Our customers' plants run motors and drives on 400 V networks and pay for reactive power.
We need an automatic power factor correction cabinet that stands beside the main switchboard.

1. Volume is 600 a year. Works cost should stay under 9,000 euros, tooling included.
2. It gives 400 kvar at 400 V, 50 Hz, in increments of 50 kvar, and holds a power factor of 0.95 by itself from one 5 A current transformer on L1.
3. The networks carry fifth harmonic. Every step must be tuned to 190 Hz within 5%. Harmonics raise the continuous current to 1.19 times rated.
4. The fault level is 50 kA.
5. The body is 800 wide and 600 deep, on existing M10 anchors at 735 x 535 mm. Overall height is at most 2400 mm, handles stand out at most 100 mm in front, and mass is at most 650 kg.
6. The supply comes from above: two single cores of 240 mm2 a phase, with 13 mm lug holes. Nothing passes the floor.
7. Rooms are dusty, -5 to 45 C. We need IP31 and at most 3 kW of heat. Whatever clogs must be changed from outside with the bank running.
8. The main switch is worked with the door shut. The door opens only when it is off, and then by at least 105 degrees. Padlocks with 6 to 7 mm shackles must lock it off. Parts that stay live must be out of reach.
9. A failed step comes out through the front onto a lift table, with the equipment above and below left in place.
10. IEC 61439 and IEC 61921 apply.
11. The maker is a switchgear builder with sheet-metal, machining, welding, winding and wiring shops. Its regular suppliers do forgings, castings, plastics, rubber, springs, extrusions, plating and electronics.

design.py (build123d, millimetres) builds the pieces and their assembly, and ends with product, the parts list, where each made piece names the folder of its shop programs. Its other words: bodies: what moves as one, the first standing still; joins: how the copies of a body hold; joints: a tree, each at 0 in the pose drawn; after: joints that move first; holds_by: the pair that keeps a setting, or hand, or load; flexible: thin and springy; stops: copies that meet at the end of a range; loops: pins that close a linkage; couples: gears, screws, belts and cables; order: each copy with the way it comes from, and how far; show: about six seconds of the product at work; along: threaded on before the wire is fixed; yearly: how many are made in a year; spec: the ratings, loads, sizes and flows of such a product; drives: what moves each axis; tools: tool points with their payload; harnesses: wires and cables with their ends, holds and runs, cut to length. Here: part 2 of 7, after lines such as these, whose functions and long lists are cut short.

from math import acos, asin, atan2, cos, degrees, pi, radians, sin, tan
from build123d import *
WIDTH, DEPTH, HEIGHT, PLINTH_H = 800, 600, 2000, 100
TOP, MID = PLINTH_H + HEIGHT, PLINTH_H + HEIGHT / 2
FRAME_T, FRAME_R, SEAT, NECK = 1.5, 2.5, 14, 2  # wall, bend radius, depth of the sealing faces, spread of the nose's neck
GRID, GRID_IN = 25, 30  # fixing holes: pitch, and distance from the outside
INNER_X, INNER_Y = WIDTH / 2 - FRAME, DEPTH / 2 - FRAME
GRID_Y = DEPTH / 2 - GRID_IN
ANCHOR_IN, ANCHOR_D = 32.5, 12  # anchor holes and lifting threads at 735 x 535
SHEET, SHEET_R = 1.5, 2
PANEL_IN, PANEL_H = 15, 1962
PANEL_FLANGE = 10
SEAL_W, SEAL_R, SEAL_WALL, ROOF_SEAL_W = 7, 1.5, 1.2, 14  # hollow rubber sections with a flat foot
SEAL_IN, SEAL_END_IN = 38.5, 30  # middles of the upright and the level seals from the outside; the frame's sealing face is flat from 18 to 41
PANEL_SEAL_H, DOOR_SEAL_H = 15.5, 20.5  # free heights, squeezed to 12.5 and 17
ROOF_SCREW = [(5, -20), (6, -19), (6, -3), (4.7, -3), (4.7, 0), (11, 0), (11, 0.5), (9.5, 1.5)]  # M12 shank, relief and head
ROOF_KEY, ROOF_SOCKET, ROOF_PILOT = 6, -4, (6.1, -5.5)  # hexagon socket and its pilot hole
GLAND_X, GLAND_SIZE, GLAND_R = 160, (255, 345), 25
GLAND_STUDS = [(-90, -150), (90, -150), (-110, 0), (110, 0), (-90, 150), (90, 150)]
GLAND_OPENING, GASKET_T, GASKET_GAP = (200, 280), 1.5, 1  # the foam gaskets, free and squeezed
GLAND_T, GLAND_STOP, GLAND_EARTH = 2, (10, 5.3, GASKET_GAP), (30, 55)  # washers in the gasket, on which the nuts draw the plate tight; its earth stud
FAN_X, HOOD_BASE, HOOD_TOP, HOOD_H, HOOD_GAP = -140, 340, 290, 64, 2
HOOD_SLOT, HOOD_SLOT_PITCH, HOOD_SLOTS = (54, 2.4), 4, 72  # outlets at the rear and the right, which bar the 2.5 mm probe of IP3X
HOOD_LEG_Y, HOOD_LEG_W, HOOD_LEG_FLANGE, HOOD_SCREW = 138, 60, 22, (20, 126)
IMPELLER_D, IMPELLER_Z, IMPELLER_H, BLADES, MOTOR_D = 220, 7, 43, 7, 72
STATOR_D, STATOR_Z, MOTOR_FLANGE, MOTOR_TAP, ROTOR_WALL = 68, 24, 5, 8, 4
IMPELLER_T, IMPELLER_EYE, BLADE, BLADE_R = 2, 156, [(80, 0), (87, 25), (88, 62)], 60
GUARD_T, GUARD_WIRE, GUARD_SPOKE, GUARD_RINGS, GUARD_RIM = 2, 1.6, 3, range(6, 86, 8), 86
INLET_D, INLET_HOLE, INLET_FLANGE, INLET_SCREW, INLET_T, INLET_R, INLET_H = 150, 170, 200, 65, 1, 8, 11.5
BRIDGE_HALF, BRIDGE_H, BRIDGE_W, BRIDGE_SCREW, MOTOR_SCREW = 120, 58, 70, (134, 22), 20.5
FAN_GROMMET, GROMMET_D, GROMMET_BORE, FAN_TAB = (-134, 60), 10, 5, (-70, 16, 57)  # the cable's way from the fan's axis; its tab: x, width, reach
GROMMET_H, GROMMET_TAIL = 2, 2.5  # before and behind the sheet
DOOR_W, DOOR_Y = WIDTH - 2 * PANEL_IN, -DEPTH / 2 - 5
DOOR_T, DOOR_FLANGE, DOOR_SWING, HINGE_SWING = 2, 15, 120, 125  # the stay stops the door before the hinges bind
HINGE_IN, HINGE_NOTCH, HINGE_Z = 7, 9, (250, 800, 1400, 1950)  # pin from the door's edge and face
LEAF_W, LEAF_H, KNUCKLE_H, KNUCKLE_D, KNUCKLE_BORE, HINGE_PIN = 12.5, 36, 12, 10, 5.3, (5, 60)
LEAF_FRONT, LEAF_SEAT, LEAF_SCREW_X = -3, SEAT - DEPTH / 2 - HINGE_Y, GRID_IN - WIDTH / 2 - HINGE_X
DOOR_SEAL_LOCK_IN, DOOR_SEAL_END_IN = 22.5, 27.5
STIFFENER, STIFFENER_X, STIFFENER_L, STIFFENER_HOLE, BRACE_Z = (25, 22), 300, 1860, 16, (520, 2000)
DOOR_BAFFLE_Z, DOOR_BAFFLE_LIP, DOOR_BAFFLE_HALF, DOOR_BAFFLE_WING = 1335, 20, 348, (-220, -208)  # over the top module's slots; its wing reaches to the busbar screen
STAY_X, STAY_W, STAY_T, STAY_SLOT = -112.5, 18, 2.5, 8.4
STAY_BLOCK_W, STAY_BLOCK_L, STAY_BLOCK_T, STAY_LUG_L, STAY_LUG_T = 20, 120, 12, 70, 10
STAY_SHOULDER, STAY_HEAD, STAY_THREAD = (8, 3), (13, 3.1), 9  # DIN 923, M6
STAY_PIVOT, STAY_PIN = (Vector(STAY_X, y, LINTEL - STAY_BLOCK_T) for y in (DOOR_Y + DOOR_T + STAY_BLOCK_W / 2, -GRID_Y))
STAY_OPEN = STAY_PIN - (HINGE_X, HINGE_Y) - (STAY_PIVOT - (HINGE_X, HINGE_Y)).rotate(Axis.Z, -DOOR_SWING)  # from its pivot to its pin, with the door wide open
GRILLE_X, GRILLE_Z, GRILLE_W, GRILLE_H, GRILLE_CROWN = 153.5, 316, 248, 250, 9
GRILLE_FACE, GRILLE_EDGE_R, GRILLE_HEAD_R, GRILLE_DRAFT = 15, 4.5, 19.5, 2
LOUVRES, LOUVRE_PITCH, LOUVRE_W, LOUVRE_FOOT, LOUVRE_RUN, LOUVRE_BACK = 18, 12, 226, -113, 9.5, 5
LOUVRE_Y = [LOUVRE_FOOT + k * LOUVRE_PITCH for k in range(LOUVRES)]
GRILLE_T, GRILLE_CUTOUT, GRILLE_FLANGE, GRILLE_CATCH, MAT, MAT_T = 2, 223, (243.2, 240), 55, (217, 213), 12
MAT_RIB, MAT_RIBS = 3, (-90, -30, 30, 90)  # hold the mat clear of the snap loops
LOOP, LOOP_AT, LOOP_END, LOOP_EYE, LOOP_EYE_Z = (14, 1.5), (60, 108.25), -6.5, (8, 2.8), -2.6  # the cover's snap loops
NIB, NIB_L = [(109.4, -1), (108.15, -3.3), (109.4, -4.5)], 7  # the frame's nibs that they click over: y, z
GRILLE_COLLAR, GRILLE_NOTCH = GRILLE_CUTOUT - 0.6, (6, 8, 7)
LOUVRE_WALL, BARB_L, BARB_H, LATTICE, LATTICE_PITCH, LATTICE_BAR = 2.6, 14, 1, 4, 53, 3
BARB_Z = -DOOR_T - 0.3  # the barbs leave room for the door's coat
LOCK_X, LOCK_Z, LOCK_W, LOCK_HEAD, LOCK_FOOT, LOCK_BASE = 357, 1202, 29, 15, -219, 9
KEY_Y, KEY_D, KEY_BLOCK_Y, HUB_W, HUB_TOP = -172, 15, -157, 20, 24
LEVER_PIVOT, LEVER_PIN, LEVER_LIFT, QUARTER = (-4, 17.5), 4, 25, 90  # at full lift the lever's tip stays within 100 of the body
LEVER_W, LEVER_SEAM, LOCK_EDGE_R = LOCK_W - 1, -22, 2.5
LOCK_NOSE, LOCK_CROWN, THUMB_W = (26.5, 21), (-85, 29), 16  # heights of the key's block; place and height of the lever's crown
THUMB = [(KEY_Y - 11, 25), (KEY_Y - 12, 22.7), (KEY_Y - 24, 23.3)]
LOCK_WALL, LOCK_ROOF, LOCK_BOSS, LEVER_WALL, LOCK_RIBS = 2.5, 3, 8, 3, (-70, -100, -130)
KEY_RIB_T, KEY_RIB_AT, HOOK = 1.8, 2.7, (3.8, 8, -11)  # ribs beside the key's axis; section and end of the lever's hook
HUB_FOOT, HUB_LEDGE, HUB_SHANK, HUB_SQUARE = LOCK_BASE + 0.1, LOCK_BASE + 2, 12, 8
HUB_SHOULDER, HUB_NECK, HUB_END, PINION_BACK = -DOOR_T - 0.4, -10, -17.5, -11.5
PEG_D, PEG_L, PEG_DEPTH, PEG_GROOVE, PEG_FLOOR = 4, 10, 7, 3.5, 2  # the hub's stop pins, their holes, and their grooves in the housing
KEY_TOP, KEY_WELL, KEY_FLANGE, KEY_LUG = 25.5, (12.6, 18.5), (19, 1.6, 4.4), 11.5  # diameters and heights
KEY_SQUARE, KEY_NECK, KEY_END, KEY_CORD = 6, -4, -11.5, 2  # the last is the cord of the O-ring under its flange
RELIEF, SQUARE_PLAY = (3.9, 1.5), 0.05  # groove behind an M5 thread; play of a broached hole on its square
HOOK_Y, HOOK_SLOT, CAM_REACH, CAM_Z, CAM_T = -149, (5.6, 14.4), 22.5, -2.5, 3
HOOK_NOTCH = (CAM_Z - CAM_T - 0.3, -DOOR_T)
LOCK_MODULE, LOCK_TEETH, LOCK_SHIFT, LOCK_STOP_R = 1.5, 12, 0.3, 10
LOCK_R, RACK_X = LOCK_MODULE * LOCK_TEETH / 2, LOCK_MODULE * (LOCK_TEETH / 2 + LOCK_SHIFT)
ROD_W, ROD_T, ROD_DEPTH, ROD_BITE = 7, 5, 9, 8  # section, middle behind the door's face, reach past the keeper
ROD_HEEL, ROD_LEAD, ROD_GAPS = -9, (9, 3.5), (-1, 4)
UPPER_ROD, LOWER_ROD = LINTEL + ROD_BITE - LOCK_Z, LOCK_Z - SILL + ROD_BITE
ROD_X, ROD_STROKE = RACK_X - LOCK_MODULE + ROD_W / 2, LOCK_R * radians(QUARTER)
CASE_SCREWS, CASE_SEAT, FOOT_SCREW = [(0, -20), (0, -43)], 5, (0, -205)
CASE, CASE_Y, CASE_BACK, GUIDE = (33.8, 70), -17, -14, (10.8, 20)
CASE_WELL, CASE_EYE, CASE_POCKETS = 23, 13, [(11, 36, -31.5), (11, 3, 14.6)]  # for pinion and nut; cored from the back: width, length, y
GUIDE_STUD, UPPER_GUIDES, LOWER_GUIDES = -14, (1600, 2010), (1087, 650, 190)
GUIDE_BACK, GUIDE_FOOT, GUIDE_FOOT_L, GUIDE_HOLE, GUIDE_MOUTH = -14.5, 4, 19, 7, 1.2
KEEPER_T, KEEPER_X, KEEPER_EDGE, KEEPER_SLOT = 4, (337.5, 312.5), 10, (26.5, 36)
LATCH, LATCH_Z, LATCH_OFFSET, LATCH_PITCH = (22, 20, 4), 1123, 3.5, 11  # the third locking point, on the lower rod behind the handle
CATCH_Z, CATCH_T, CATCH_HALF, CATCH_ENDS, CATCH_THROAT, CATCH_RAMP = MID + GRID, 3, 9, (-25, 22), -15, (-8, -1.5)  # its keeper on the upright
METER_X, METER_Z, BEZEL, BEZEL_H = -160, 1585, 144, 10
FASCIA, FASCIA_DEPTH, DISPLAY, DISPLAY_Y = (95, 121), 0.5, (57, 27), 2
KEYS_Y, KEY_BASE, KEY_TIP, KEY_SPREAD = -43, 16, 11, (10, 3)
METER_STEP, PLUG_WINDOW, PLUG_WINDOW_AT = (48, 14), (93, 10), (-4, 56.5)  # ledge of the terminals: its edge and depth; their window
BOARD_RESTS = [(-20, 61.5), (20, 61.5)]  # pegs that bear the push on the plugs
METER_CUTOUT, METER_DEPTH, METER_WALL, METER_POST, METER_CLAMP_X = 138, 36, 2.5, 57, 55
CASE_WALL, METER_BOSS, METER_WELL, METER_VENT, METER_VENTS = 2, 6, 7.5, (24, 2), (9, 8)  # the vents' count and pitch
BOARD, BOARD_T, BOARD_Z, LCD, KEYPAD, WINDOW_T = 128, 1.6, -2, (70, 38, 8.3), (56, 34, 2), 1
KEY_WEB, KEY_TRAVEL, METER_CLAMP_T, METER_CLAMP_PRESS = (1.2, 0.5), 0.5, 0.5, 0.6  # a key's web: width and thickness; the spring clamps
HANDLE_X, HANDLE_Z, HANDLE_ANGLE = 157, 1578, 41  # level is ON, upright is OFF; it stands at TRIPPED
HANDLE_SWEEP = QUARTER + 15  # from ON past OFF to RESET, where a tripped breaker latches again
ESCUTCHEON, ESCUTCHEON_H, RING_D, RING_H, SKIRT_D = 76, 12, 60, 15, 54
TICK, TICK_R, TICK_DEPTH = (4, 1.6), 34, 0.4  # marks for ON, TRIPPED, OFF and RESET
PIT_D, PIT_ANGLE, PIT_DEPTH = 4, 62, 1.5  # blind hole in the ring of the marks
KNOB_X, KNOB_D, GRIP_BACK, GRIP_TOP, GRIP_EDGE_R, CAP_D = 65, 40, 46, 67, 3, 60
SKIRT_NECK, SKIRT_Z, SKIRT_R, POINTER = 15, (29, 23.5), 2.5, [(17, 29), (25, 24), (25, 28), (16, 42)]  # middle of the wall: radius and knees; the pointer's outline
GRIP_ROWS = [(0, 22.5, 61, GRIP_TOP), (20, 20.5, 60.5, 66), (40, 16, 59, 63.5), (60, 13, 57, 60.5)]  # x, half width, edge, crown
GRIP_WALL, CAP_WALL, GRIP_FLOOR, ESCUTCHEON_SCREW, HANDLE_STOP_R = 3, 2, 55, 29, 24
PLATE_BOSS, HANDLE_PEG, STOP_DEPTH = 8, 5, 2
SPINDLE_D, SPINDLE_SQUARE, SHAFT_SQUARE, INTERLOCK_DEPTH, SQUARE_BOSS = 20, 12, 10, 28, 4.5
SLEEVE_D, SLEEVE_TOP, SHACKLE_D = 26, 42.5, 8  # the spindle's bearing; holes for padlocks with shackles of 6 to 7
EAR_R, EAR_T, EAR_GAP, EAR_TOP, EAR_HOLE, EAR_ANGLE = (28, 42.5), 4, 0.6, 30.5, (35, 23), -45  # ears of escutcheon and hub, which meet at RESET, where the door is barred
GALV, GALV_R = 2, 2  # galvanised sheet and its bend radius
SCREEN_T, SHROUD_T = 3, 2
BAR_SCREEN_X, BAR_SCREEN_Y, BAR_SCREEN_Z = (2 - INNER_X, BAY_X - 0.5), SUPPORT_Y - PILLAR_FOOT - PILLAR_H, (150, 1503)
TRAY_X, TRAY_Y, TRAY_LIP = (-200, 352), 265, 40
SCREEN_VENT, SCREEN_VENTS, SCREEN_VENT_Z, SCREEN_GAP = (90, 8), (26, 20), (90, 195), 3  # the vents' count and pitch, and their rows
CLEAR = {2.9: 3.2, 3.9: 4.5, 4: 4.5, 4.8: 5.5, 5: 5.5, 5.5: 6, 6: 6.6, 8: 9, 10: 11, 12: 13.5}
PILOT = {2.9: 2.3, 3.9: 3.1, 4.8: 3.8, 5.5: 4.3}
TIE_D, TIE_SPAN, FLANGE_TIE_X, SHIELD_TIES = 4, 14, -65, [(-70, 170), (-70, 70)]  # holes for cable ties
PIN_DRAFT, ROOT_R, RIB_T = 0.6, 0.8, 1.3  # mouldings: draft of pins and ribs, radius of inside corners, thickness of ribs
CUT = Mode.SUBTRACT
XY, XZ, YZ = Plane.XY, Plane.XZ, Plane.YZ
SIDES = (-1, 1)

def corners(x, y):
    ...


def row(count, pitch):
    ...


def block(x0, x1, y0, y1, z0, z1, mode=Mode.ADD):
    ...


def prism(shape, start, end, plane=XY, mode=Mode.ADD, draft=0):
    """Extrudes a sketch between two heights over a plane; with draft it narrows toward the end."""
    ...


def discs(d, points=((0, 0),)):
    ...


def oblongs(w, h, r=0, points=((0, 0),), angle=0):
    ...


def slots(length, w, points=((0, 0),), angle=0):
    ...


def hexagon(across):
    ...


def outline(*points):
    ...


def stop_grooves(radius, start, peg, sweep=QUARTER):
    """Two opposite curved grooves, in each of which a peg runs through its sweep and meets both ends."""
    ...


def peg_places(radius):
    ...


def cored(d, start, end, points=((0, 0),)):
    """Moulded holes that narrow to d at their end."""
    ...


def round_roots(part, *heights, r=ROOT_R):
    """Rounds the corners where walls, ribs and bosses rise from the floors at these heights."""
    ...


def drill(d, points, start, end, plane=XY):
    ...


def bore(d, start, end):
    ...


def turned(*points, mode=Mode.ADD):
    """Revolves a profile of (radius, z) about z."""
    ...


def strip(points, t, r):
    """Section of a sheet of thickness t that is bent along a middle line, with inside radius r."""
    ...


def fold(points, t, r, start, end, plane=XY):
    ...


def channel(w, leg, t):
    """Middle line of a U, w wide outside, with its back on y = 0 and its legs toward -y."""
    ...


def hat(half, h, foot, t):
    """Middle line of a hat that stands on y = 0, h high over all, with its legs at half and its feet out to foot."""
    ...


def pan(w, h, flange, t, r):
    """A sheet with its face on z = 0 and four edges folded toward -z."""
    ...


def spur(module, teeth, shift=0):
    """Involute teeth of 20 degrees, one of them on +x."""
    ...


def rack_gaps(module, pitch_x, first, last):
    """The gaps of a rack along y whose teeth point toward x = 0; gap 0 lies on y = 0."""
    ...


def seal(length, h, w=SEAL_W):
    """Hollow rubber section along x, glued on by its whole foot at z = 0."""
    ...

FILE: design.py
def make_short_roof_seal():
    return seal(2 * INNER_Y, PANEL_SEAL_H, ROOF_SEAL_W)


def make_roof():
    w, d, bend = WIDTH - 2 * PANEL_IN, DEPTH - 2 * PANEL_IN, SHEET + SHEET_R
    x, y = INNER_X - 3, INNER_Y - 3  # the flanges end short of the corner blocks
    round_fan = lambda points: [(FAN_X + u, v) for u, v in points]
    with BuildPart() as part:
        prism(oblongs(w, d, 5), -SHEET, 0)
        prism(oblongs(2 * x + 4, 2 * bend + 2, 0, [(0, s * d / 2) for s in SIDES]), -SHEET, 0, mode=CUT)  # bend reliefs
        prism(oblongs(2 * bend + 2, 2 * y + 4, 0, [(s * w / 2, 0) for s in SIDES]), -SHEET, 0, mode=CUT)
        fold(channel(w, PANEL_FLANGE, SHEET), SHEET, SHEET_R, -y, y, XZ)
        fold(channel(d, PANEL_FLANGE, SHEET), SHEET, SHEET_R, -x, x, YZ)
        drill(CLEAR[12], corners(WIDTH / 2 - ANCHOR_IN, DEPTH / 2 - ANCHOR_IN), -SHEET, 0)
        prism(oblongs(*GLAND_OPENING, 10, [(GLAND_X, 0)]), -SHEET, 0, mode=CUT)
        drill(CLEAR[5], [(GLAND_X + u, v) for u, v in GLAND_STUDS], -SHEET, 0)
        drill(PILOT[4.8], round_fan(corners(*BRIDGE_SCREW)), -SHEET, 0)
        drill(INLET_HOLE, [(FAN_X, 0)], -SHEET, 0)
        drill(GROMMET_D, round_fan([FAN_GROMMET]), -SHEET, 0)
        drill(PILOT[3.9], round_fan(corners(INLET_SCREW, INLET_SCREW)), -SHEET, 0)
        drill(CLEAR[4.8], round_fan(corners(*HOOD_SCREW)), -SHEET, 0)
    return part.part


def make_roof_screw():
    """Flat-headed M12; an eye bolt takes its place for lifting."""
    tip, top = ROOF_SCREW[0][1], ROOF_SCREW[-1][1]
    with BuildPart() as part:
        turned((0, tip), *ROOF_SCREW, (0, top))
        bore(*ROOF_PILOT, top)
        prism(hexagon(ROOF_KEY), ROOF_SOCKET, top, mode=CUT)
    return part.part


def make_roof_gland_plate():
    """The installer drills it for six glands M40, two straight over each pad."""
    with BuildPart() as part:
        prism(oblongs(*GLAND_SIZE, GLAND_R), 0, GLAND_T)
        drill(5, GLAND_STUDS, 0, GLAND_T)  # for flush clinch studs M5
        drill(6, [GLAND_EARTH], 0, GLAND_T)  # for a flush clinch stud M6, round which the underside stays bare
    return part.part


def make_gland_gasket():
    with BuildPart() as part:
        prism(oblongs(GLAND_SIZE[0] - 4, GLAND_SIZE[1] - 12, GLAND_R - 4), 0, GASKET_T)
        prism(oblongs(*GLAND_OPENING, 10), 0, GASKET_T, mode=CUT)
        drill(GLAND_STOP[0] + 0.5, GLAND_STUDS, 0, GASKET_T)
    return part.part


def make_hood():
    """Four skirts folded down from the top; the corner seams are welded and dressed."""
    base, top, t = HOOD_BASE / 2, HOOD_TOP / 2, SHEET
    slope = atan2(HOOD_H, base - top)
    flat = HOOD_H / sin(slope) - (SHEET_R + t) * tan(slope / 2)
    hem, knee = (base - t / 2 * sin(slope), -t / 2 * cos(slope)), (top - t / 2 * tan(slope / 2), HOOD_H - t / 2)
    bend_half, hem_half = top - (SHEET_R + t) * tan(slope / 2), base - t * sin(slope) - 0.15
    knee_half = hem_half - flat * cos(slope)
    with BuildPart() as part:
        for plane in (XZ, YZ):
            fold([(-hem[0], hem[1]), (-knee[0], knee[1]), knee, hem], t, SHEET_R, -bend_half, bend_half, plane)
        for turn in (0, 90, 180, 270):
            skirt = Plane(Rot(0, 0, turn) * Plane((base, 0, 0), (0, 1, 0), (sin(slope), 0, cos(slope))).location)
            prism(outline((-hem_half, 0), (hem_half, 0), (knee_half, flat), (-knee_half, flat)), -t, 0, skirt)
            if turn < 180:
                prism(slots(*HOOD_SLOT, [(x, flat / 2 - 2) for x in row(HOOD_SLOTS, HOOD_SLOT_PITCH)], 90), -2 * t, t, skirt, CUT)
    return part.part


def make_hood_leg():
    h = HOOD_GAP + HOOD_H - SHEET
    with BuildPart() as part:
        fold([(y, h / 2 + x) for x, y in channel(h, HOOD_LEG_FLANGE, SHEET)], SHEET, SHEET_R, -HOOD_LEG_W / 2, HOOD_LEG_W / 2, YZ)
        drill(PILOT[4.8], [(s * HOOD_SCREW[0], HOOD_SCREW[1] - HOOD_LEG_Y) for s in SIDES], 0, SHEET)
    return part.part


def make_fan_bridge():
    x, w, reach = FAN_TAB
    with BuildPart() as part:
        fold(hat(BRIDGE_HALF, BRIDGE_H, BRIDGE_SCREW[0] + 10, GALV), GALV, GALV_R, -BRIDGE_W / 2, BRIDGE_W / 2, XZ)
        prism(oblongs(w, reach, 3, [(x, reach / 2)]), BRIDGE_H - GALV, BRIDGE_H)  # the motor's cable is tied to it
        drill(CLEAR[4.8], corners(*BRIDGE_SCREW), 0, GALV)
        drill(CLEAR[4], corners(MOTOR_SCREW, MOTOR_SCREW) + [(x, reach - 1.5 * TIE_D)], BRIDGE_H - GALV, BRIDGE_H)
    return part.part


def make_fan_motor():
    """Stator and flange of the external-rotor motor; z from the roof."""
    top = BRIDGE_H - GALV
    with BuildPart() as part:
        prism(discs(MOTOR_D), top - MOTOR_FLANGE, top)
        prism(discs(STATOR_D), STATOR_Z, top)
        drill(4, corners(MOTOR_SCREW, MOTOR_SCREW), top - MOTOR_TAP, top)  # M4
    return part.part


def make_fan_impeller():
    top, t, bell, nose = IMPELLER_Z + IMPELLER_H, IMPELLER_T, STATOR_D / 2 + 1 + ROTOR_WALL, STATOR_Z - ROTOR_WALL
    with BuildPart() as part:
        prism(discs(IMPELLER_D), IMPELLER_Z, IMPELLER_Z + t)  # shroud
        bore(IMPELLER_EYE, IMPELLER_Z, IMPELLER_Z + t)
        prism(Sketch([Rot(0, 0, 360 * k / BLADES) * strip(BLADE, t, BLADE_R) for k in range(BLADES)]), IMPELLER_Z + t, top - t)
        prism(discs(IMPELLER_D), top - t, top)  # back plate
        turned((0, top), (bell, top), (bell, STATOR_Z), (bell - ROTOR_WALL, nose), (0, nose))  # rotor
        bore(STATOR_D + 0.6, STATOR_Z - 0.1, top)
    return part.part


def grommet(d, eye, t):
    """For a hole d in a sheet t; without an eye it is a blind plug."""
    hole, neck, lip = eye / 2, d / 2, d / 2 + 1.5
    with BuildPart() as part:
        turned((hole, GROMMET_H), (neck, GROMMET_H), (lip, 1), (lip, 0), (neck, 0), (neck, -t), (neck + d / 10, -t), (neck - 0.5, -t - GROMMET_TAIL), (hole, -t - GROMMET_TAIL))
    return part.part


def make_inlet_gasket():
    """With the ring's bell it dams the drips that fall through the hood's slots."""
    with BuildPart() as part:
        add(sleeve(INLET_FLANGE, INLET_HOLE, GASKET_T))
        drill(CLEAR[3.9], corners(INLET_SCREW, INLET_SCREW), 0, GASKET_T)
    return part.part


def make_inlet_ring():
    with BuildPart() as part:
        revolve(XZ * strip([(INLET_FLANGE / 2, -INLET_T / 2), (INLET_D / 2, -INLET_T / 2), (INLET_D / 2, INLET_H)], INLET_T, INLET_R), Axis.Z)
        drill(CLEAR[3.9], corners(INLET_SCREW, INLET_SCREW), -INLET_T, 0)
    return part.part


def make_fan_guard():
    with BuildPart() as part:
        for angle in (45, 135):
            prism(oblongs(2 * (GUARD_RIM + GUARD_SPOKE), GUARD_SPOKE, angle=angle), -GUARD_T, 0)
        for inner, outer in [(r, r + GUARD_WIRE) for r in GUARD_RINGS] + [(GUARD_RIM, INLET_FLANGE / 2)]:
            turned((inner, 0), (outer, 0), (outer, -GUARD_T), (inner, -GUARD_T))
        drill(CLEAR[3.9], corners(INLET_SCREW, INLET_SCREW), -GUARD_T, 0)
    return part.part


# ======== Door (face on z = 0, outside toward +z)

def make_door():
    at = lambda x, z, points=((0, 0),): [(x + u, z - MID + v) for u, v in points]
    with BuildPart() as part:
        pan(DOOR_W, PANEL_H, DOOR_FLANGE, DOOR_T, DOOR_T)
        prism(oblongs(4 * DOOR_T, LEAF_H + 4, 0, [(-DOOR_W / 2, z - MID) for z in HINGE_Z]), -DOOR_FLANGE, -HINGE_NOTCH, mode=CUT)
        prism(oblongs(GRILLE_CUTOUT, GRILLE_CUTOUT, 1, at(-GRILLE_X, GRILLE_Z) + at(GRILLE_X, GRILLE_Z)), -DOOR_T, 0, mode=CUT)
        prism(oblongs(METER_CUTOUT, METER_CUTOUT, 0, at(METER_X, METER_Z)), -DOOR_T, 0, mode=CUT)
        drill(SPINDLE_D + 1, at(HANDLE_X, HANDLE_Z), -DOOR_T, 0)
        drill(CLEAR[3.9], at(HANDLE_X, HANDLE_Z, corners(ESCUTCHEON_SCREW, ESCUTCHEON_SCREW)) + at(LOCK_X, LOCK_Z, [*CASE_SCREWS, FOOT_SCREW]), -DOOR_T, 0)
        drill(HUB_SHANK + 0.5, at(LOCK_X, LOCK_Z, [(0, 0), (0, KEY_Y)]), -DOOR_T, 0)
        prism(oblongs(*HOOK_SLOT, 0, at(LOCK_X, LOCK_Z + HOOK_Y)), -DOOR_T, 0, mode=CUT)
    return part.part


def stiffener(length):
    """A channel along x, spot welded by its back; the holes in its legs take cable ties."""
    with BuildPart() as part:
        fold(channel(*STIFFENER, SHEET), SHEET, SHEET_R, -length / 2, length / 2, YZ)
        drill(TIE_D, [(x, -STIFFENER_HOLE) for x in row(int(length / (4 * GRID)), 4 * GRID)], -STIFFENER[0], STIFFENER[0], XZ)
    return part.part


def make_door_stiffener():
    return stiffener(STIFFENER_L)


def make_door_brace():
    return stiffener(2 * STIFFENER_X - STIFFENER[0] - 2)


def make_door_baffle():
    """Shuts the gap between door and screens, so that the inlet air must pass the modules; z = 0 is its top."""
    t, skin, half, (wing, root) = SHEET, DOOR_Y + DOOR_T, DOOR_BAFFLE_HALF, DOOR_BAFFLE_WING
    front, edge, back, notch = skin + t + SHEET_R, -TRAY_Y - SCREEN_T - SCREEN_GAP, BAR_SCREEN_Y - SHROUD_T - SCREEN_GAP, STIFFENER[0] + 2
    with BuildPart() as part:
        prism(outline((-half, front), (half, front), (half, edge), (root, edge), (wing, back), (-half, back)), -t, 0)
        fillet(part.edges().filter_by(Axis.Z), 4)
        prism(oblongs(notch, 2 * STIFFENER[1] + 2, 1, [(s * STIFFENER_X, skin) for s in SIDES]), -t, 0, mode=CUT)
        fold([(skin + t / 2, -DOOR_BAFFLE_LIP), (skin + t / 2, -t / 2), (edge, -t / 2)], t, SHEET_R, notch / 2 - STIFFENER_X, STIFFENER_X - notch / 2, YZ)
    return part.part


def make_door_side_seal():
    return seal(HEIGHT - 2 * DOOR_SEAL_END_IN + SEAL_W, DOOR_SEAL_H)


def make_door_end_seal():
    return seal(WIDTH - SEAL_IN - DOOR_SEAL_LOCK_IN - SEAL_W, DOOR_SEAL_H)


def hinge_leaf_casting():
    """The notched edge of the door swings into its throat."""
    swing, throat, toe = radians(HINGE_SWING), 6, LEAF_SEAT - 4.6
    stop = (HINGE_IN - DOOR_T) * sin(swing) + (HINGE_NOTCH - HINGE_IN) * cos(swing)
    with BuildPart() as part:
        with BuildSketch() as profile:
            Polygon((0, LEAF_FRONT), (LEAF_W, LEAF_FRONT), (LEAF_W, LEAF_SEAT), (3.5, LEAF_SEAT), (3.5, toe), (throat, toe), (throat, stop), (0, stop), align=None)
            fillet([v for v in profile.vertices() if abs(v.X - throat) < 0.01 or (v.X > throat and v.Y < 0)], 1.6)
            Circle(4.5)
        extrude(amount=LEAF_H / 2, both=True)
    return part.part


def make_hinge_leaf():
    """Screwed on through the upright."""
    with BuildPart() as part:
        add(hinge_leaf_casting())
        bore(HINGE_PIN[0], -LEAF_H / 2, LEAF_H / 2)
        drill(5, [(LEAF_SCREW_X, z) for z in row(2, GRID)], -LEAF_SEAT, -LEAF_FRONT, XZ)  # M5
    return part.part


def sleeve(d, hole, h):
    with BuildPart() as part:
        prism(discs(d), 0, h)
        bore(hole, 0, h)
    return part.part


def make_hinge_knuckle():
    with BuildPart() as part:
        prism(oblongs(KNUCKLE_D, KNUCKLE_D, DOOR_T), 0, KNUCKLE_H)
        bore(KNUCKLE_BORE, 0, KNUCKLE_H)
    return part.part


def make_door_stay():
    """Turns on the door at its origin; the end of its slot meets the screw under the lintel."""
    start, end = (STAY_PIN - STAY_PIVOT).length - STAY_SLOT, STAY_OPEN.length + STAY_SHOULDER[0] / 2
    with BuildPart() as part:
        prism(slots(end + STAY_W, STAY_W, [(0, end / 2)], 90), 0, STAY_T)
        prism(slots(end - start, STAY_SLOT, [(0, (start + end) / 2)], 90), 0, STAY_T, mode=CUT)
        bore(STAY_SLOT, 0, STAY_T)
    return part.part


def make_stay_lug():
    return flat_bar(STAY_BLOCK_W, STAY_LUG_T, -STAY_LUG_L / 2, STAY_LUG_L / 2, {6: [0]})  # M6


def make_stay_block():
    return flat_bar(STAY_BLOCK_W, STAY_BLOCK_T, -STAY_BLOCK_L / 2, STAY_BLOCK_L / 2, {6: [0], CLEAR[6]: row(2, 4 * GRID)})  # the middle hole is M6


def grille_rim(half, r, wall):
    """Half a section of the cover: its face, a blend of radius r and the skirt, drawn in by a wall."""
    slope, face = tan(radians(GRILLE_DRAFT)), GRILLE_FACE - wall
    with BuildSketch() as sketch:
        Polygon((0, -r), (half - wall + r * slope, -r), (half - wall - face * slope, face), (0, face), align=None)
        fillet(sketch.vertices().sort_by_distance((half, face))[0], r - wall)
        split(bisect_by=XZ, keep=Keep.BOTTOM)
    return sketch.sketch


def grille_body(wall):
    """Straight sides between a crowned foot and a crowned head that is swept back."""
    reach, crown = GRILLE_H / 2 + GRILLE_CROWN, (GRILLE_W ** 2 / 4 + GRILLE_CROWN ** 2) / (2 * GRILLE_CROWN)
    with BuildPart() as part:
        prism(grille_rim(GRILLE_W / 2, GRILLE_EDGE_R, wall), -GRILLE_H, GRILLE_H, XZ)
        mirror(about=YZ)
        for s, r in zip(SIDES, (GRILLE_EDGE_R, GRILLE_HEAD_R)):
            centre = (0, s * (reach - crown), 0)
            revolve(Pos(centre) * (XZ * grille_rim(crown, r, wall)), Axis(centre, (0, 0, 1)), mode=Mode.INTERSECT)
    return part.part


def louvres(wall):
    """Scoops that slope up and inward between splayed ends; without a wall, the air in them."""
    half, run = LOUVRE_W / 2 + wall, LOUVRE_RUN
    underside = [(GRILLE_T - wall + run, LOUVRE_BACK)] if wall else []
    scoop = outline((GRILLE_T - wall, GRILLE_FACE), *underside, (GRILLE_T + run, LOUVRE_BACK), (LOUVRE_PITCH, GRILLE_FACE))
    with BuildPart() as part:
        prism(Sketch([Pos(y, 0) * scoop for y in LOUVRE_Y]), -half, half, YZ)
        prism(outline((-half, GRILLE_FACE), (run - half, LOUVRE_BACK), (half - run, LOUVRE_BACK), (half, GRILLE_FACE)), -GRILLE_H, GRILLE_H, XZ, Mode.INTERSECT)
    return part.part


def loop_eyes():
    return oblongs(*LOOP_EYE, 0.5, [(s * LOOP_AT[0], LOOP_EYE_Z) for s in SIDES])


def make_grille_cover():
    """Four loops reach into the frame's collar and click over its nibs."""
    with BuildPart() as part:
        add(grille_body(0))
        add(grille_body(GRILLE_T), mode=CUT)
        prism(oblongs(*GRILLE_NOTCH[:2], 0, [(0, -GRILLE_H / 2 - GRILLE_CROWN)]), 0, GRILLE_NOTCH[2], mode=CUT, draft=3)  # notch for a screwdriver
        prism(oblongs(*LOOP, 0, corners(*LOOP_AT)), GRILLE_FACE - GRILLE_T, LOOP_END, draft=PIN_DRAFT)
        prism(loop_eyes(), -GRILLE_H, GRILLE_H, XZ, CUT)
        add(louvres(LOUVRE_WALL))
        add(louvres(0), mode=CUT)
    return part.part


def barb_windows():
    return oblongs(2 * BARB_H, BARB_L + 2, 0, corners(GRILLE_COLLAR / 2 + BARB_H, GRILLE_CATCH))


def nib_windows():
    return oblongs(NIB_L + 2, GRILLE_T, 0, corners(LOOP_AT[0], NIB[1][0]))


def make_grille_frame():
    half, floor, mesh, bars = GRILLE_COLLAR / 2, LOUVRE_BACK - MAT_T, LATTICE_PITCH - LATTICE_BAR, row(LATTICE, LATTICE_PITCH)
    with BuildPart() as part:
        prism(oblongs(*GRILLE_FLANGE, 3), 0, GRILLE_T)
        prism(oblongs(2 * half, 2 * half, 3), 0, floor - GRILLE_T, draft=1)
        prism(oblongs(2 * (half - GRILLE_T), 2 * (half - GRILLE_T), 1.5), GRILLE_T, floor, mode=CUT, draft=1)
        round_roots(part, floor)
        round_roots(part, 0, r=ROOT_R / 2)
        prism(oblongs(RIB_T, MAT_RIB, 0, [(x, s * (MAT[1] + MAT_RIB) / 2) for x in MAT_RIBS for s in SIDES]), floor, 0, draft=1)
        prism(nib_windows(), floor - GRILLE_T, NIB[1][1], mode=CUT, draft=PIN_DRAFT)
        prism(barb_windows(), BARB_Z, GRILLE_T, mode=CUT)
        barbs = Sketch([outline((s * (half - BARB_H), BARB_Z), (s * (half + BARB_H), BARB_Z), (s * (half - BARB_H), floor)) for s in SIDES])
        nibs = Sketch([outline(*[(s * y, z) for y, z in NIB]) for s in SIDES])
        for s in SIDES:
            prism(barbs, s * GRILLE_CATCH - BARB_L / 2, s * GRILLE_CATCH + BARB_L / 2, XZ)
            prism(nibs, s * LOOP_AT[0] - NIB_L / 2, s * LOOP_AT[0] + NIB_L / 2, YZ)
        prism(oblongs(mesh, mesh, 2, [(x, y) for x in bars for y in bars]), floor - GRILLE_T, floor, mode=CUT)
    return part.part


def make_filter_mat():
    with BuildPart() as part:
        prism(oblongs(*MAT, 3), 0, MAT_T)
    return part.part

# ======== Swing-handle lock

def make_lock_housing():
    length, middle, key = LOCK_HEAD - LOCK_FOOT, (LOCK_HEAD + LOCK_FOOT) / 2, [(0, KEY_Y)]
    nose, nose_middle, (high, low) = KEY_BLOCK_Y - LOCK_FOOT, (KEY_BLOCK_Y + LOCK_FOOT) / 2, LOCK_NOSE
    ceiling, seat, inner = LOCK_BASE - LOCK_ROOF, KEY_FLANGE[2] + 0.1, LOCK_W - 2 * LOCK_WALL
    above = outline((LOCK_HEAD, LOCK_BASE), (KEY_BLOCK_Y, LOCK_BASE), (KEY_BLOCK_Y - 0.3, high), (LOCK_FOOT, low), (LOCK_FOOT, 2 * high), (LOCK_HEAD, 2 * high))
    with BuildPart() as hollow:
        prism(oblongs(inner, nose - 2 * LOCK_WALL, 1.5, [(0, nose_middle)]), 0, high, draft=1)
        prism(Pos(0, -LOCK_ROOF) * above, -LOCK_W, LOCK_W, YZ, CUT)
        fillet(hollow.faces().sort_by(Axis.Z)[-1].edges(), ROOT_R)
    with BuildPart() as trough:
        prism(oblongs(LOCK_W - 2 * LOCK_ROOF, length - 2 * LOCK_ROOF, 1.5, [(0, middle)]), 0, ceiling, draft=1)
        fillet(trough.faces().sort_by(Axis.Z)[-1].edges(), ROOT_R)
        add(hollow.part)
        prism(oblongs(LOCK_W, LOCK_W), ceiling, LOCK_BASE - PEG_GROOVE - PEG_FLOOR, mode=CUT, draft=1)
        prism(discs(HUB_SHANK + 2 * LOCK_WALL), ceiling, 0, mode=CUT, draft=1)
        prism(discs(LOCK_BOSS, CASE_SCREWS), ceiling, 0, mode=CUT, draft=1)
        prism(oblongs(LOCK_W, RIB_T, 0, [(0, y) for y in LOCK_RIBS]), ceiling, 0, mode=CUT, draft=1)
        prism(discs(LOCK_BOSS, [FOOT_SCREW]), low, 0, mode=CUT, draft=PIN_DRAFT)
        prism(oblongs(LOCK_W, KEY_RIB_T, 0, [(0, KEY_Y - KEY_RIB_AT)]), high, 0, mode=CUT, draft=PIN_DRAFT)  # two ribs guide the key's barrel and stop its lug
        prism(oblongs(KEY_RIB_T, 2 * (KEY_BLOCK_Y - KEY_Y - 1), 0, [(KEY_RIB_AT, KEY_Y)]), high, 0, mode=CUT, draft=PIN_DRAFT)
    with BuildPart() as part:
        prism(oblongs(LOCK_W, length, 3, [(0, middle)]), 0, high + 1, draft=1)
        prism(above, -LOCK_W, LOCK_W, YZ, CUT)
        fillet(part.faces().sort_by(Axis.Z)[-1].edges().sort_by(Axis.Y)[:-1], LOCK_EDGE_R)
        prism(outline(*THUMB), -THUMB_W / 2, THUMB_W / 2, YZ, CUT)
        add(trough.part, mode=CUT)
        cored(HUB_SHANK + 0.25, 0, LOCK_BASE)
        cored(KEY_D, seat, high, key)
        cored(KEY_FLANGE[0] + 1.5, 0, seat, key)
        cored(PILOT[3.9] - 0.15, 0, LOCK_BASE, CASE_SCREWS)
        cored(PILOT[3.9] - 0.3, 0, low - 1, [FOOT_SCREW])
        prism(oblongs(*HOOK_SLOT, 0, [(0, HOOK_Y)]), 0, LOCK_BASE, mode=CUT)
        prism(stop_grooves(LOCK_STOP_R, 0, PEG_D), LOCK_BASE - PEG_GROOVE, LOCK_BASE, mode=CUT)
        round_roots(part, LOCK_BASE - PEG_GROOVE, r=ROOT_R / 2)
    return part.part


def threaded_end(end, neck):
    """Profile of an M5 stud with its relief, from the tip to the shoulder."""
    return [(2, end), (2.5, end + 0.5), (2.5, neck - RELIEF[1]), (RELIEF[0] / 2, neck - RELIEF[1]), (RELIEF[0] / 2, neck)]


def hub_head():
    return oblongs(LEVER_W, 2 * LOCK_HEAD, 2)


def cheek_room(side):
    return oblongs(8, 2 * LOCK_HEAD + 2, 2.1, [(side * (HUB_W / 2 + 4), -5)])


def make_lock_hub():
    with BuildPart() as part:
        prism(hub_head(), HUB_FOOT, HUB_TOP)
        for s in SIDES:
            prism(cheek_room(s), HUB_LEDGE, HUB_TOP, mode=CUT)
        prism(discs(HUB_SHANK), HUB_SHOULDER, HUB_FOOT)
        prism(oblongs(HUB_SQUARE, HUB_SQUARE), HUB_NECK, HUB_SHOULDER)
        turned((0, HUB_END), *threaded_end(HUB_END, HUB_NECK), (0, HUB_NECK))
        drill(LEVER_PIN, [LEVER_PIVOT], -HUB_W / 2, HUB_W / 2, YZ)
        drill(PEG_D, peg_places(LOCK_STOP_R), HUB_FOOT, HUB_FOOT + PEG_DEPTH)
    return part.part


def lever_underside():
    """(y, z) from the tip to the heel, which meets the hub at full lift."""
    (y, z), lift, bridge, cheek = LEVER_PIVOT, radians(LEVER_LIFT), -LOCK_HEAD - 2.2, HUB_LEDGE + 0.3
    return [(KEY_BLOCK_Y + 0.6, LOCK_BASE), (bridge, LOCK_BASE), (bridge, cheek), (y, cheek), (y + 12, z + (12 * sin(lift) - (z - HUB_LEDGE)) / cos(lift))]


def make_lock_lever():
    underside, top = lever_underside(), LOCK_CROWN[1] + 1
    tip, bridge, heel = (underside[k][0] for k in (0, 1, -1))
    with BuildPart() as blank:
        with BuildSketch(YZ):
            with BuildLine():
                Polyline((tip, LOCK_NOSE[0]), *underside, (heel, HUB_TOP))
                ThreePointArc((heel, HUB_TOP), LOCK_CROWN, (tip, LOCK_NOSE[0]))
            make_face()
        extrude(amount=LOCK_W, both=True)
    with BuildPart() as hollow:
        start, end = tip + LEVER_WALL, bridge - LEVER_WALL
        prism(oblongs(LEVER_W - 2 * LEVER_WALL, end - start, 1.3, [(0, (start + end) / 2)]), LOCK_BASE, top, draft=1)
        add(Pos(0, 0, -LEVER_WALL) * blank.part, mode=Mode.INTERSECT)
        fillet(hollow.faces().sort_by(Axis.Z)[-1].edges(), ROOT_R)
        prism(oblongs(HOOK[0] + 0.4, HOOK[1] + 2.4, 0, [(0, HOOK_Y - 1)]), LOCK_NOSE[0], LOCK_BASE, mode=CUT, draft=PIN_DRAFT)  # root of the hook
    with BuildPart() as seam:
        block(-LOCK_W / 2, LOCK_W / 2, LEVER_SEAM - 0.5, LEVER_SEAM + 0.5, HUB_TOP, top)
        add(Pos(0, 0, -0.5) * blank.part, mode=CUT)
    with BuildPart() as part:
        prism(oblongs(LEVER_W, heel - tip, 0, [(0, (heel + tip) / 2)]), LOCK_BASE, top, draft=1)
        add(blank.part, mode=Mode.INTERSECT)
        fillet(part.edges().sort_by(SortBy.LENGTH)[-2:], LOCK_EDGE_R)
        prism(oblongs(HUB_W + 0.8, 2 * LOCK_HEAD + 0.6, 0, [(0, bridge + LOCK_HEAD)]), top, LOCK_BASE, mode=CUT, draft=PIN_DRAFT)  # fork
        add([hollow.part, seam.part], mode=CUT)
        prism(oblongs(*HOOK[:2], 0, [(0, HOOK_Y)]), LOCK_BASE, HOOK[2], draft=PIN_DRAFT)  # the key's cam enters its notch behind the door
        block(-HOOK[0], HOOK[0], HOOK_Y - HOOK[1] / 2, HOOK_Y, *HOOK_NOTCH, CUT)
        drill(LEVER_PIN + 0.2, [LEVER_PIVOT], -LOCK_W, LOCK_W, YZ)
    return part.part


def key_barrel():
    r = KEY_D / 2 - 0.1
    return [(r - 0.5, KEY_TOP), (r, KEY_TOP - 0.5), (r, KEY_FLANGE[2])]


def key_flange():
    """With the lug that meets the housing's stops."""
    return discs(KEY_FLANGE[0]) + oblongs(4, KEY_LUG, 0, [(0, KEY_LUG / 2)])


def key_bit():
    """Takes the 5 mm double-bit key of DIN 43668."""
    return discs(5) + slots(9, 2, angle=45)


def make_key_insert():
    with BuildPart() as part:
        turned((0, KEY_TOP), *key_barrel(), (0, KEY_FLANGE[2]))
        bore(*KEY_WELL, KEY_TOP)
        prism(key_bit(), KEY_WELL[1], KEY_TOP)
        prism(key_flange(), *KEY_FLANGE[1:])
        prism(discs(HUB_SHANK), CAM_Z, KEY_FLANGE[1])
        prism(oblongs(KEY_SQUARE, KEY_SQUARE), KEY_NECK, CAM_Z)
        turned((0, KEY_END), *threaded_end(KEY_END, KEY_NECK), (0, KEY_NECK))
    return part.part


def make_key_cam():
    with BuildPart() as part:
        prism(discs(KEY_D) + slots(CAM_REACH + 6, 12, [(0, CAM_REACH / 2 - 3)], 90), CAM_Z - CAM_T, CAM_Z)
        prism(oblongs(KEY_SQUARE + 0.1, 10.2, 0, [(0, 2)]), CAM_Z - CAM_T, CAM_Z, mode=CUT)  # slotted, so that its reach can be set
    return part.part


def make_lock_pinion():
    with BuildPart() as part:
        prism(spur(LOCK_MODULE, LOCK_TEETH, LOCK_SHIFT), PINION_BACK, HUB_SHOULDER)
        prism(oblongs(HUB_SQUARE + SQUARE_PLAY, HUB_SQUARE + SQUARE_PLAY), PINION_BACK, 0, mode=CUT)
    return part.part


def lock_rod(length):
    """Flat bar along y with a rack at its inner end and a lead-in at its tip."""
    front, back = ROD_T / 2 - ROD_DEPTH, -ROD_T / 2 - ROD_DEPTH
    with BuildPart() as part:
        prism(outline((ROD_HEEL, back), (length, back), (length, front - ROD_LEAD[1]), (length - ROD_LEAD[0], front), (ROD_HEEL, front)),
              ROD_X - ROD_W / 2, ROD_X + ROD_W / 2, YZ)
        prism(rack_gaps(LOCK_MODULE, RACK_X, *ROD_GAPS), back, front, mode=CUT)
    return part.part


def make_upper_lock_rod():
    return lock_rod(UPPER_ROD)


def latch_screws():
    return [(ROD_X, LOCK_Z - LATCH_Z + y) for y in row(2, LATCH_PITCH)]


def make_lower_lock_rod():
    with BuildPart() as part:
        add(lock_rod(LOWER_ROD))
        drill(4, latch_screws(), -ROD_DEPTH - ROD_T, 0)  # M4
    return part.part


def make_centre_latch():
    length, w, t = LATCH
    with BuildPart() as part:
        prism(oblongs(length, w), 0, t)
        drill(CLEAR[4], [(x, LATCH_OFFSET) for x in row(2, LATCH_PITCH)], 0, t)
    return part.part


def make_centre_keeper():
    """On the upright's inner face, origin between its screws; the latch slides down the ramp of its hook and draws the door in."""
    half, (foot, head), throat, (knee, tip) = CATCH_HALF, CATCH_ENDS, CATCH_THROAT, CATCH_RAMP
    front, face = DOOR_Y + DOOR_T + 0.5 + GRID_Y, DOOR_Y + ROD_DEPTH + ROD_T / 2 - 0.1 + GRID_Y
    with BuildPart() as part:
        prism(outline((front, foot), (half, foot), (half, head), (-half, head), (-half, throat), (face, throat), (face, knee), (face - ROD_LEAD[1], tip), (front, tip)), 0, CATCH_T)
        fillet(part.edges().filter_by(Axis.Z), 1.5)
        drill(CLEAR[5.5], [(0, y) for y in row(2, GRID)], 0, CATCH_T)
    return part.part


def make_lock_case():
    with BuildPart() as ways:
        prism(oblongs(ROD_W + 0.5, 2 * CASE[1], 0, [(s * ROD_X, 0) for s in SIDES]), -DOOR_T, -ROD_DEPTH - ROD_T / 2 - 0.2, draft=PIN_DRAFT)
        fillet(ways.edges().filter_by(Axis.Y).group_by(Axis.Z)[0], ROOT_R / 2)
    with BuildPart() as part:
        prism(oblongs(*CASE, 1, [(0, CASE_Y)]), -DOOR_T, CASE_BACK, draft=PIN_DRAFT)
        add(ways.part, mode=CUT)
        for w, length, y in CASE_POCKETS:
            prism(oblongs(w, length, 1.2, [(0, y)]), CASE_BACK, -CASE_SEAT, mode=CUT, draft=1)
        round_roots(part, -CASE_SEAT)
        prism(discs(CASE_WELL), -DOOR_T, PINION_BACK - 0.3, mode=CUT, draft=1)
        bore(CASE_EYE, CASE_BACK, 0)
        drill(CLEAR[3.9], CASE_SCREWS, -CASE_SEAT, 0)
    return part.part


def guide_tunnel():
    return oblongs(ROD_W + GUIDE_MOUTH, ROD_T + GUIDE_MOUTH, ROOT_R, [(0, -ROD_DEPTH)])


def make_rod_guide():
    """Carries the door seal's push from the door to the rod."""
    (w, length), foot = GUIDE, -DOOR_T - GUIDE_FOOT
    with BuildPart() as part:
        prism(oblongs(w, length, 1), -DOOR_T, GUIDE_BACK, draft=PIN_DRAFT)
        prism(oblongs(GUIDE_FOOT_L, length - 3, 2, [(GUIDE_STUD + 1.5, 0)]), -DOOR_T, foot, draft=PIN_DRAFT)
        round_roots(part, foot)
        prism(guide_tunnel(), length / 2, -length / 2, XZ, CUT, draft=2 * PIN_DRAFT)
        prism(discs(GUIDE_HOLE + 0.4, [(GUIDE_STUD, 0)]), foot, -DOOR_T, mode=CUT, draft=3)
    return part.part


def make_keeper():
    """Lies on the sill or under the lintel, origin at its outer screw; the rod drops into the open slot."""
    rod, front = DOOR_Y + ROD_DEPTH + GRID_Y, DOOR_Y + DOOR_T + 0.5 + GRID_Y
    clear, edge, tip = SEAT - GRID_IN - 0.5, KEEPER_EDGE, KEEPER_SLOT[1]
    with BuildPart() as part:
        prism(outline((-GRID - edge, edge), (-GRID - edge, -edge), (-edge / 2, front), (tip, front), (tip, clear), (edge + 2, clear), (edge + 2, edge)), 0, KEEPER_T)
        fillet(part.edges().filter_by(Axis.Z), 2)
        block(*KEEPER_SLOT, rod - ROD_T / 2 - 0.1, rod + ROD_T / 2 + 1, 0, KEEPER_T, CUT)
        drill(CLEAR[5.5], [(0, 0), (-GRID, 0)], 0, KEEPER_T)
    return part.part


# ======== Controller

def arrow_keys(grow):
    with BuildSketch() as key:
        Polygon((0, -KEY_BASE / 2), (KEY_TIP, 0), (0, KEY_BASE / 2), align=None)
        fillet(key.vertices(), 1)
        if grow:
            offset(amount=grow)
    return Sketch([(Pos(0, KEYS_Y) * Rot(0, 0, 90 * k) * Pos(KEY_SPREAD[k % 2], 0) * key.sketch).face() for k in range(4)])


def make_controller_bezel():
    inside, posts = BEZEL_H - METER_WALL, corners(METER_POST, METER_POST)
    with BuildPart() as part:
        prism(oblongs(BEZEL, BEZEL, 1.5), 0, BEZEL_H, draft=1)
        chamfer(part.edges().group_by(Axis.Z)[-1], 1)
        prism(oblongs(*FASCIA, 1), BEZEL_H - FASCIA_DEPTH, BEZEL_H, mode=CUT)
        prism(oblongs(BEZEL - 2 * METER_WALL, BEZEL - 2 * METER_WALL, 1.2), 0, inside, mode=CUT, draft=1)
        prism(discs(METER_BOSS, posts), inside, BOARD_Z, draft=PIN_DRAFT)
        prism(oblongs(*KEYPAD[:2], 3, [(0, KEYS_Y)]), inside, BOARD_Z + KEYPAD[2], draft=PIN_DRAFT)  # rib that holds the keypad on the board
        prism(oblongs(KEYPAD[0] - 2 * RIB_T, KEYPAD[1] - 2 * RIB_T, 1.5, [(0, KEYS_Y)]), BOARD_Z + KEYPAD[2], inside, mode=CUT, draft=PIN_DRAFT)
        prism(discs(METER_WALL, BOARD_RESTS), inside, BOARD_Z, draft=1)
        round_roots(part, inside, r=0.6)
        round_roots(part, BEZEL_H - FASCIA_DEPTH, r=ROOT_R / 2)
        cored(PILOT[2.9] - 0.1, BOARD_Z, inside + 0.7, posts)
        prism(oblongs(*DISPLAY, 1, [(0, DISPLAY_Y)]), inside, BEZEL_H, mode=CUT)
        prism(arrow_keys(0.3), inside, BEZEL_H, mode=CUT)
    return part.part


def make_controller_case():
    """Its back steps down to a ledge, through which the terminal headers stand."""
    size, back, (edge, ledge), wall = METER_CUTOUT - 0.8, BOARD_Z - BOARD_T, METER_STEP, CASE_WALL
    clamps, floor = [(s * METER_CLAMP_X, 0) for s in SIDES], wall - METER_DEPTH
    notch = outline((edge, -METER_DEPTH - wall), (edge + 0.4, -ledge), (size, -ledge), (size, -METER_DEPTH - wall))
    wells = [([(s * METER_POST, y) for s in SIDES], depth) for y, depth in ((-METER_POST, METER_DEPTH), (METER_POST, ledge))]
    with BuildPart() as hollow:
        prism(oblongs(size - 2 * wall, size - 2 * wall, 1.5), 0, floor, draft=1)
        prism(Pos(-wall, wall) * notch, -size, size, YZ, CUT)
    with BuildPart() as part:
        prism(oblongs(size, size, 3), 0, -METER_DEPTH, draft=1)
        prism(notch, -size, size, YZ, CUT)
        add(hollow.part, mode=CUT)
        for places, depth in wells:
            prism(discs(METER_WELL + 3.5, places), wall - depth, back, draft=1)
            prism(discs(METER_WELL, places), -depth, back - wall, mode=CUT, draft=1)
            drill(CLEAR[2.9], places, back - wall, back)
        prism(discs(4, [(0, KEYS_Y)]), floor, back, draft=PIN_DRAFT)  # bears the push on the keys
        prism(discs(METER_BOSS + 0.5, clamps), floor, floor + METER_BOSS, draft=1)
        round_roots(part, floor, wall - ledge)
        cored(PILOT[2.9] - 0.15, -METER_DEPTH, floor + METER_BOSS, clamps)
        prism(oblongs(*PLUG_WINDOW, 0.5, [PLUG_WINDOW_AT]), -ledge, wall - ledge, mode=CUT)
        prism(slots(*METER_VENT, [(x, 0) for x in row(*METER_VENTS)], 90), -METER_DEPTH, floor, mode=CUT)
    return part.part


def make_controller_board():
    with BuildPart() as part:
        prism(oblongs(BOARD, BOARD, 2), 0, BOARD_T)
        drill(CLEAR[2.9], corners(METER_POST, METER_POST), 0, BOARD_T)
    return part.part


def make_display():
    with BuildPart() as part:
        prism(oblongs(*LCD[:2]), 0, LCD[2])
    return part.part


def make_display_window():
    with BuildPart() as part:
        prism(oblongs(DISPLAY[0] + 8, DISPLAY[1] + 8, 2), 0, WINDOW_T)
    return part.part


def make_keypad():
    """Silicone mat; a carbon pill under each key bridges two pads of the board."""
    with BuildPart() as part:
        prism(oblongs(*KEYPAD[:2], 3, [(0, KEYS_Y)]), BOARD_Z, BOARD_Z + KEYPAD[2])
        prism(arrow_keys(KEY_WEB[0]), BOARD_Z, BOARD_Z + KEYPAD[2] - KEY_WEB[1], mode=CUT)
        prism(arrow_keys(0), BOARD_Z + KEY_TRAVEL, BEZEL_H + 0.8)
    return part.part


def make_controller_clamp():
    """A leaf spring, drawn free: its leg presses on the door's inner face."""
    t = METER_CLAMP_T
    leg, foot = BEZEL / 2 - 1, -METER_DEPTH - t / 2
    with BuildPart() as part:
        fold([(METER_CLAMP_X - 7, foot), (leg, foot), (leg, METER_CLAMP_PRESS - DOOR_T)], t, 4 * t, -10, 10, XZ)
        drill(CLEAR[2.9], [(METER_CLAMP_X, 0)], -METER_DEPTH - t, -METER_DEPTH)
    return part.part


# ======== Breaker handle and rotary drive

def padlock_ear(start, foot, side):
    """Stands beside the x axis, from the radius start outward."""
    with BuildPart() as part:
        prism(oblongs(EAR_R[1] - start, EAR_T, 0, [((start + EAR_R[1]) / 2, side * (EAR_T + EAR_GAP) / 2)]), foot, EAR_TOP, draft=1)
        fillet(part.edges().filter_by(Axis.Y).group_by(Axis.Z)[-1], 6.5)
    return part.part


def shackle_hole(turn):
    drill(SHACKLE_D, [EAR_HOLE], -2 * EAR_T, 2 * EAR_T, XZ.rotated((0, 0, turn)))


def handle_plate_moulding():
    screws, ceiling, dome = corners(ESCUTCHEON_SCREW, ESCUTCHEON_SCREW), ESCUTCHEON_H - GRIP_WALL, RING_H - GRIP_WALL - 1
    with BuildPart() as part:
        prism(oblongs(ESCUTCHEON, ESCUTCHEON, 2), 0, ESCUTCHEON_H, draft=1)
        fillet(part.edges().group_by(Axis.Z)[-1], 1.5)
        prism(discs(RING_D), ESCUTCHEON_H, RING_H, draft=15)
        prism(oblongs(ESCUTCHEON - 2 * GRIP_WALL, ESCUTCHEON - 2 * GRIP_WALL, 1.2), 0, ceiling, mode=CUT, draft=1)
        prism(discs(RING_D - 2 * GRIP_WALL), ceiling, dome, mode=CUT, draft=15)
        prism(discs(SPINDLE_D + 1.5 * GRIP_WALL), dome, 0, draft=1)
        prism(discs(PLATE_BOSS, screws), ceiling, 0, draft=1)
        round_roots(part, ceiling, dome, ESCUTCHEON_H)
        cored(PILOT[3.9] - 0.2, 0, ceiling + 1, screws)
        prism(discs(SLEEVE_D), RING_H, SLEEVE_TOP, draft=1)
        round_roots(part, RING_H)
        for end in (0, SLEEVE_TOP):
            cored(SPINDLE_D + 0.25, end, RING_H)
        prism(stop_grooves(HANDLE_STOP_R, QUARTER, HANDLE_PEG, HANDLE_SWEEP), RING_H - STOP_DEPTH, RING_H, mode=CUT)
        round_roots(part, RING_H - STOP_DEPTH, r=ROOT_R / 2)
        for turn in (0, HANDLE_ANGLE, QUARTER, HANDLE_SWEEP):
            prism(Rot(0, 0, turn) * slots(*TICK, [(0, TICK_R)], 90), ESCUTCHEON_H - TICK_DEPTH, ESCUTCHEON_H, mode=CUT)
        prism(Rot(0, 0, PIT_ANGLE) * discs(PIT_D, [(0, TICK_R)]), ESCUTCHEON_H, ESCUTCHEON_H - PIT_DEPTH, mode=CUT, draft=3)
        add(Rot(0, 0, EAR_ANGLE) * padlock_ear(EAR_R[0], ESCUTCHEON_H, 1))
    return part.part


def make_handle_plate():
    with BuildPart() as part:
        add(handle_plate_moulding())
        shackle_hole(EAR_ANGLE)
    return part.part


def square_boss(top):
    """Takes the spindle's square, from the top of a wall downward."""
    foot, across = top - GRIP_WALL - SQUARE_BOSS, SPINDLE_SQUARE + 2 * GRIP_WALL
    prism(oblongs(across, across, GRIP_WALL), top - 1, foot, draft=1)
    prism(oblongs(SPINDLE_SQUARE + 0.1, SPINDLE_SQUARE + 0.1), foot, top, mode=CUT)


def handle_hub_moulding():
    r, top, (knee, shoulder) = (SKIRT_D - GRIP_WALL) / 2, GRIP_FLOOR - SQUARE_BOSS - GRIP_WALL / 2, SKIRT_Z
    with BuildPart() as part:
        prism(discs(HANDLE_PEG + 0.3, peg_places(HANDLE_STOP_R)), knee, RING_H - STOP_DEPTH + 0.2, draft=PIN_DRAFT)  # stop pegs
        turned((0, 0), (SKIRT_D / 2, 0), (SKIRT_D / 2, shoulder - GRIP_WALL / 2), (SKIRT_NECK, knee), (0, knee), mode=Mode.INTERSECT)
        revolve(XZ * strip([(0, top), (SKIRT_NECK, top), (SKIRT_NECK + 1, knee), (r - 0.2, shoulder), (r, RING_H + 0.1)], GRIP_WALL, SKIRT_R), Axis.Z)
        prism(outline(*POINTER), -GRIP_WALL / 2, GRIP_WALL / 2, YZ)
        add(Rot(0, 0, EAR_ANGLE - HANDLE_SWEEP) * padlock_ear(r, RING_H + 0.1, -1))
        square_boss(GRIP_FLOOR - SQUARE_BOSS)
    return part.part


def make_handle_hub():
    with BuildPart() as part:
        add(handle_hub_moulding())
        shackle_hole(EAR_ANGLE - HANDLE_SWEEP)
    return part.part


def grip_sections(wall, back):
    """Crowned sections along the grip, drawn in by a wall."""
    faces = []
    for x, half, edge, crown in [(-x, *rest) for x, *rest in GRIP_ROWS[:0:-1]] + GRIP_ROWS:
        foot, top, edge, crown = half - wall, half - wall - 0.5, edge - wall * 0.6, crown - wall
        with BuildSketch(YZ.offset(x)) as section:
            with BuildLine():
                Polyline((-top, edge), (-foot, back), (foot, back), (top, edge))
                ThreePointArc((top, edge), (0, crown), (-top, edge))
            make_face()
            fillet(section.vertices().group_by(Axis.Y)[-1], max(GRIP_EDGE_R - wall, ROOT_R))
        faces.append(section.sketch.face())
    return faces
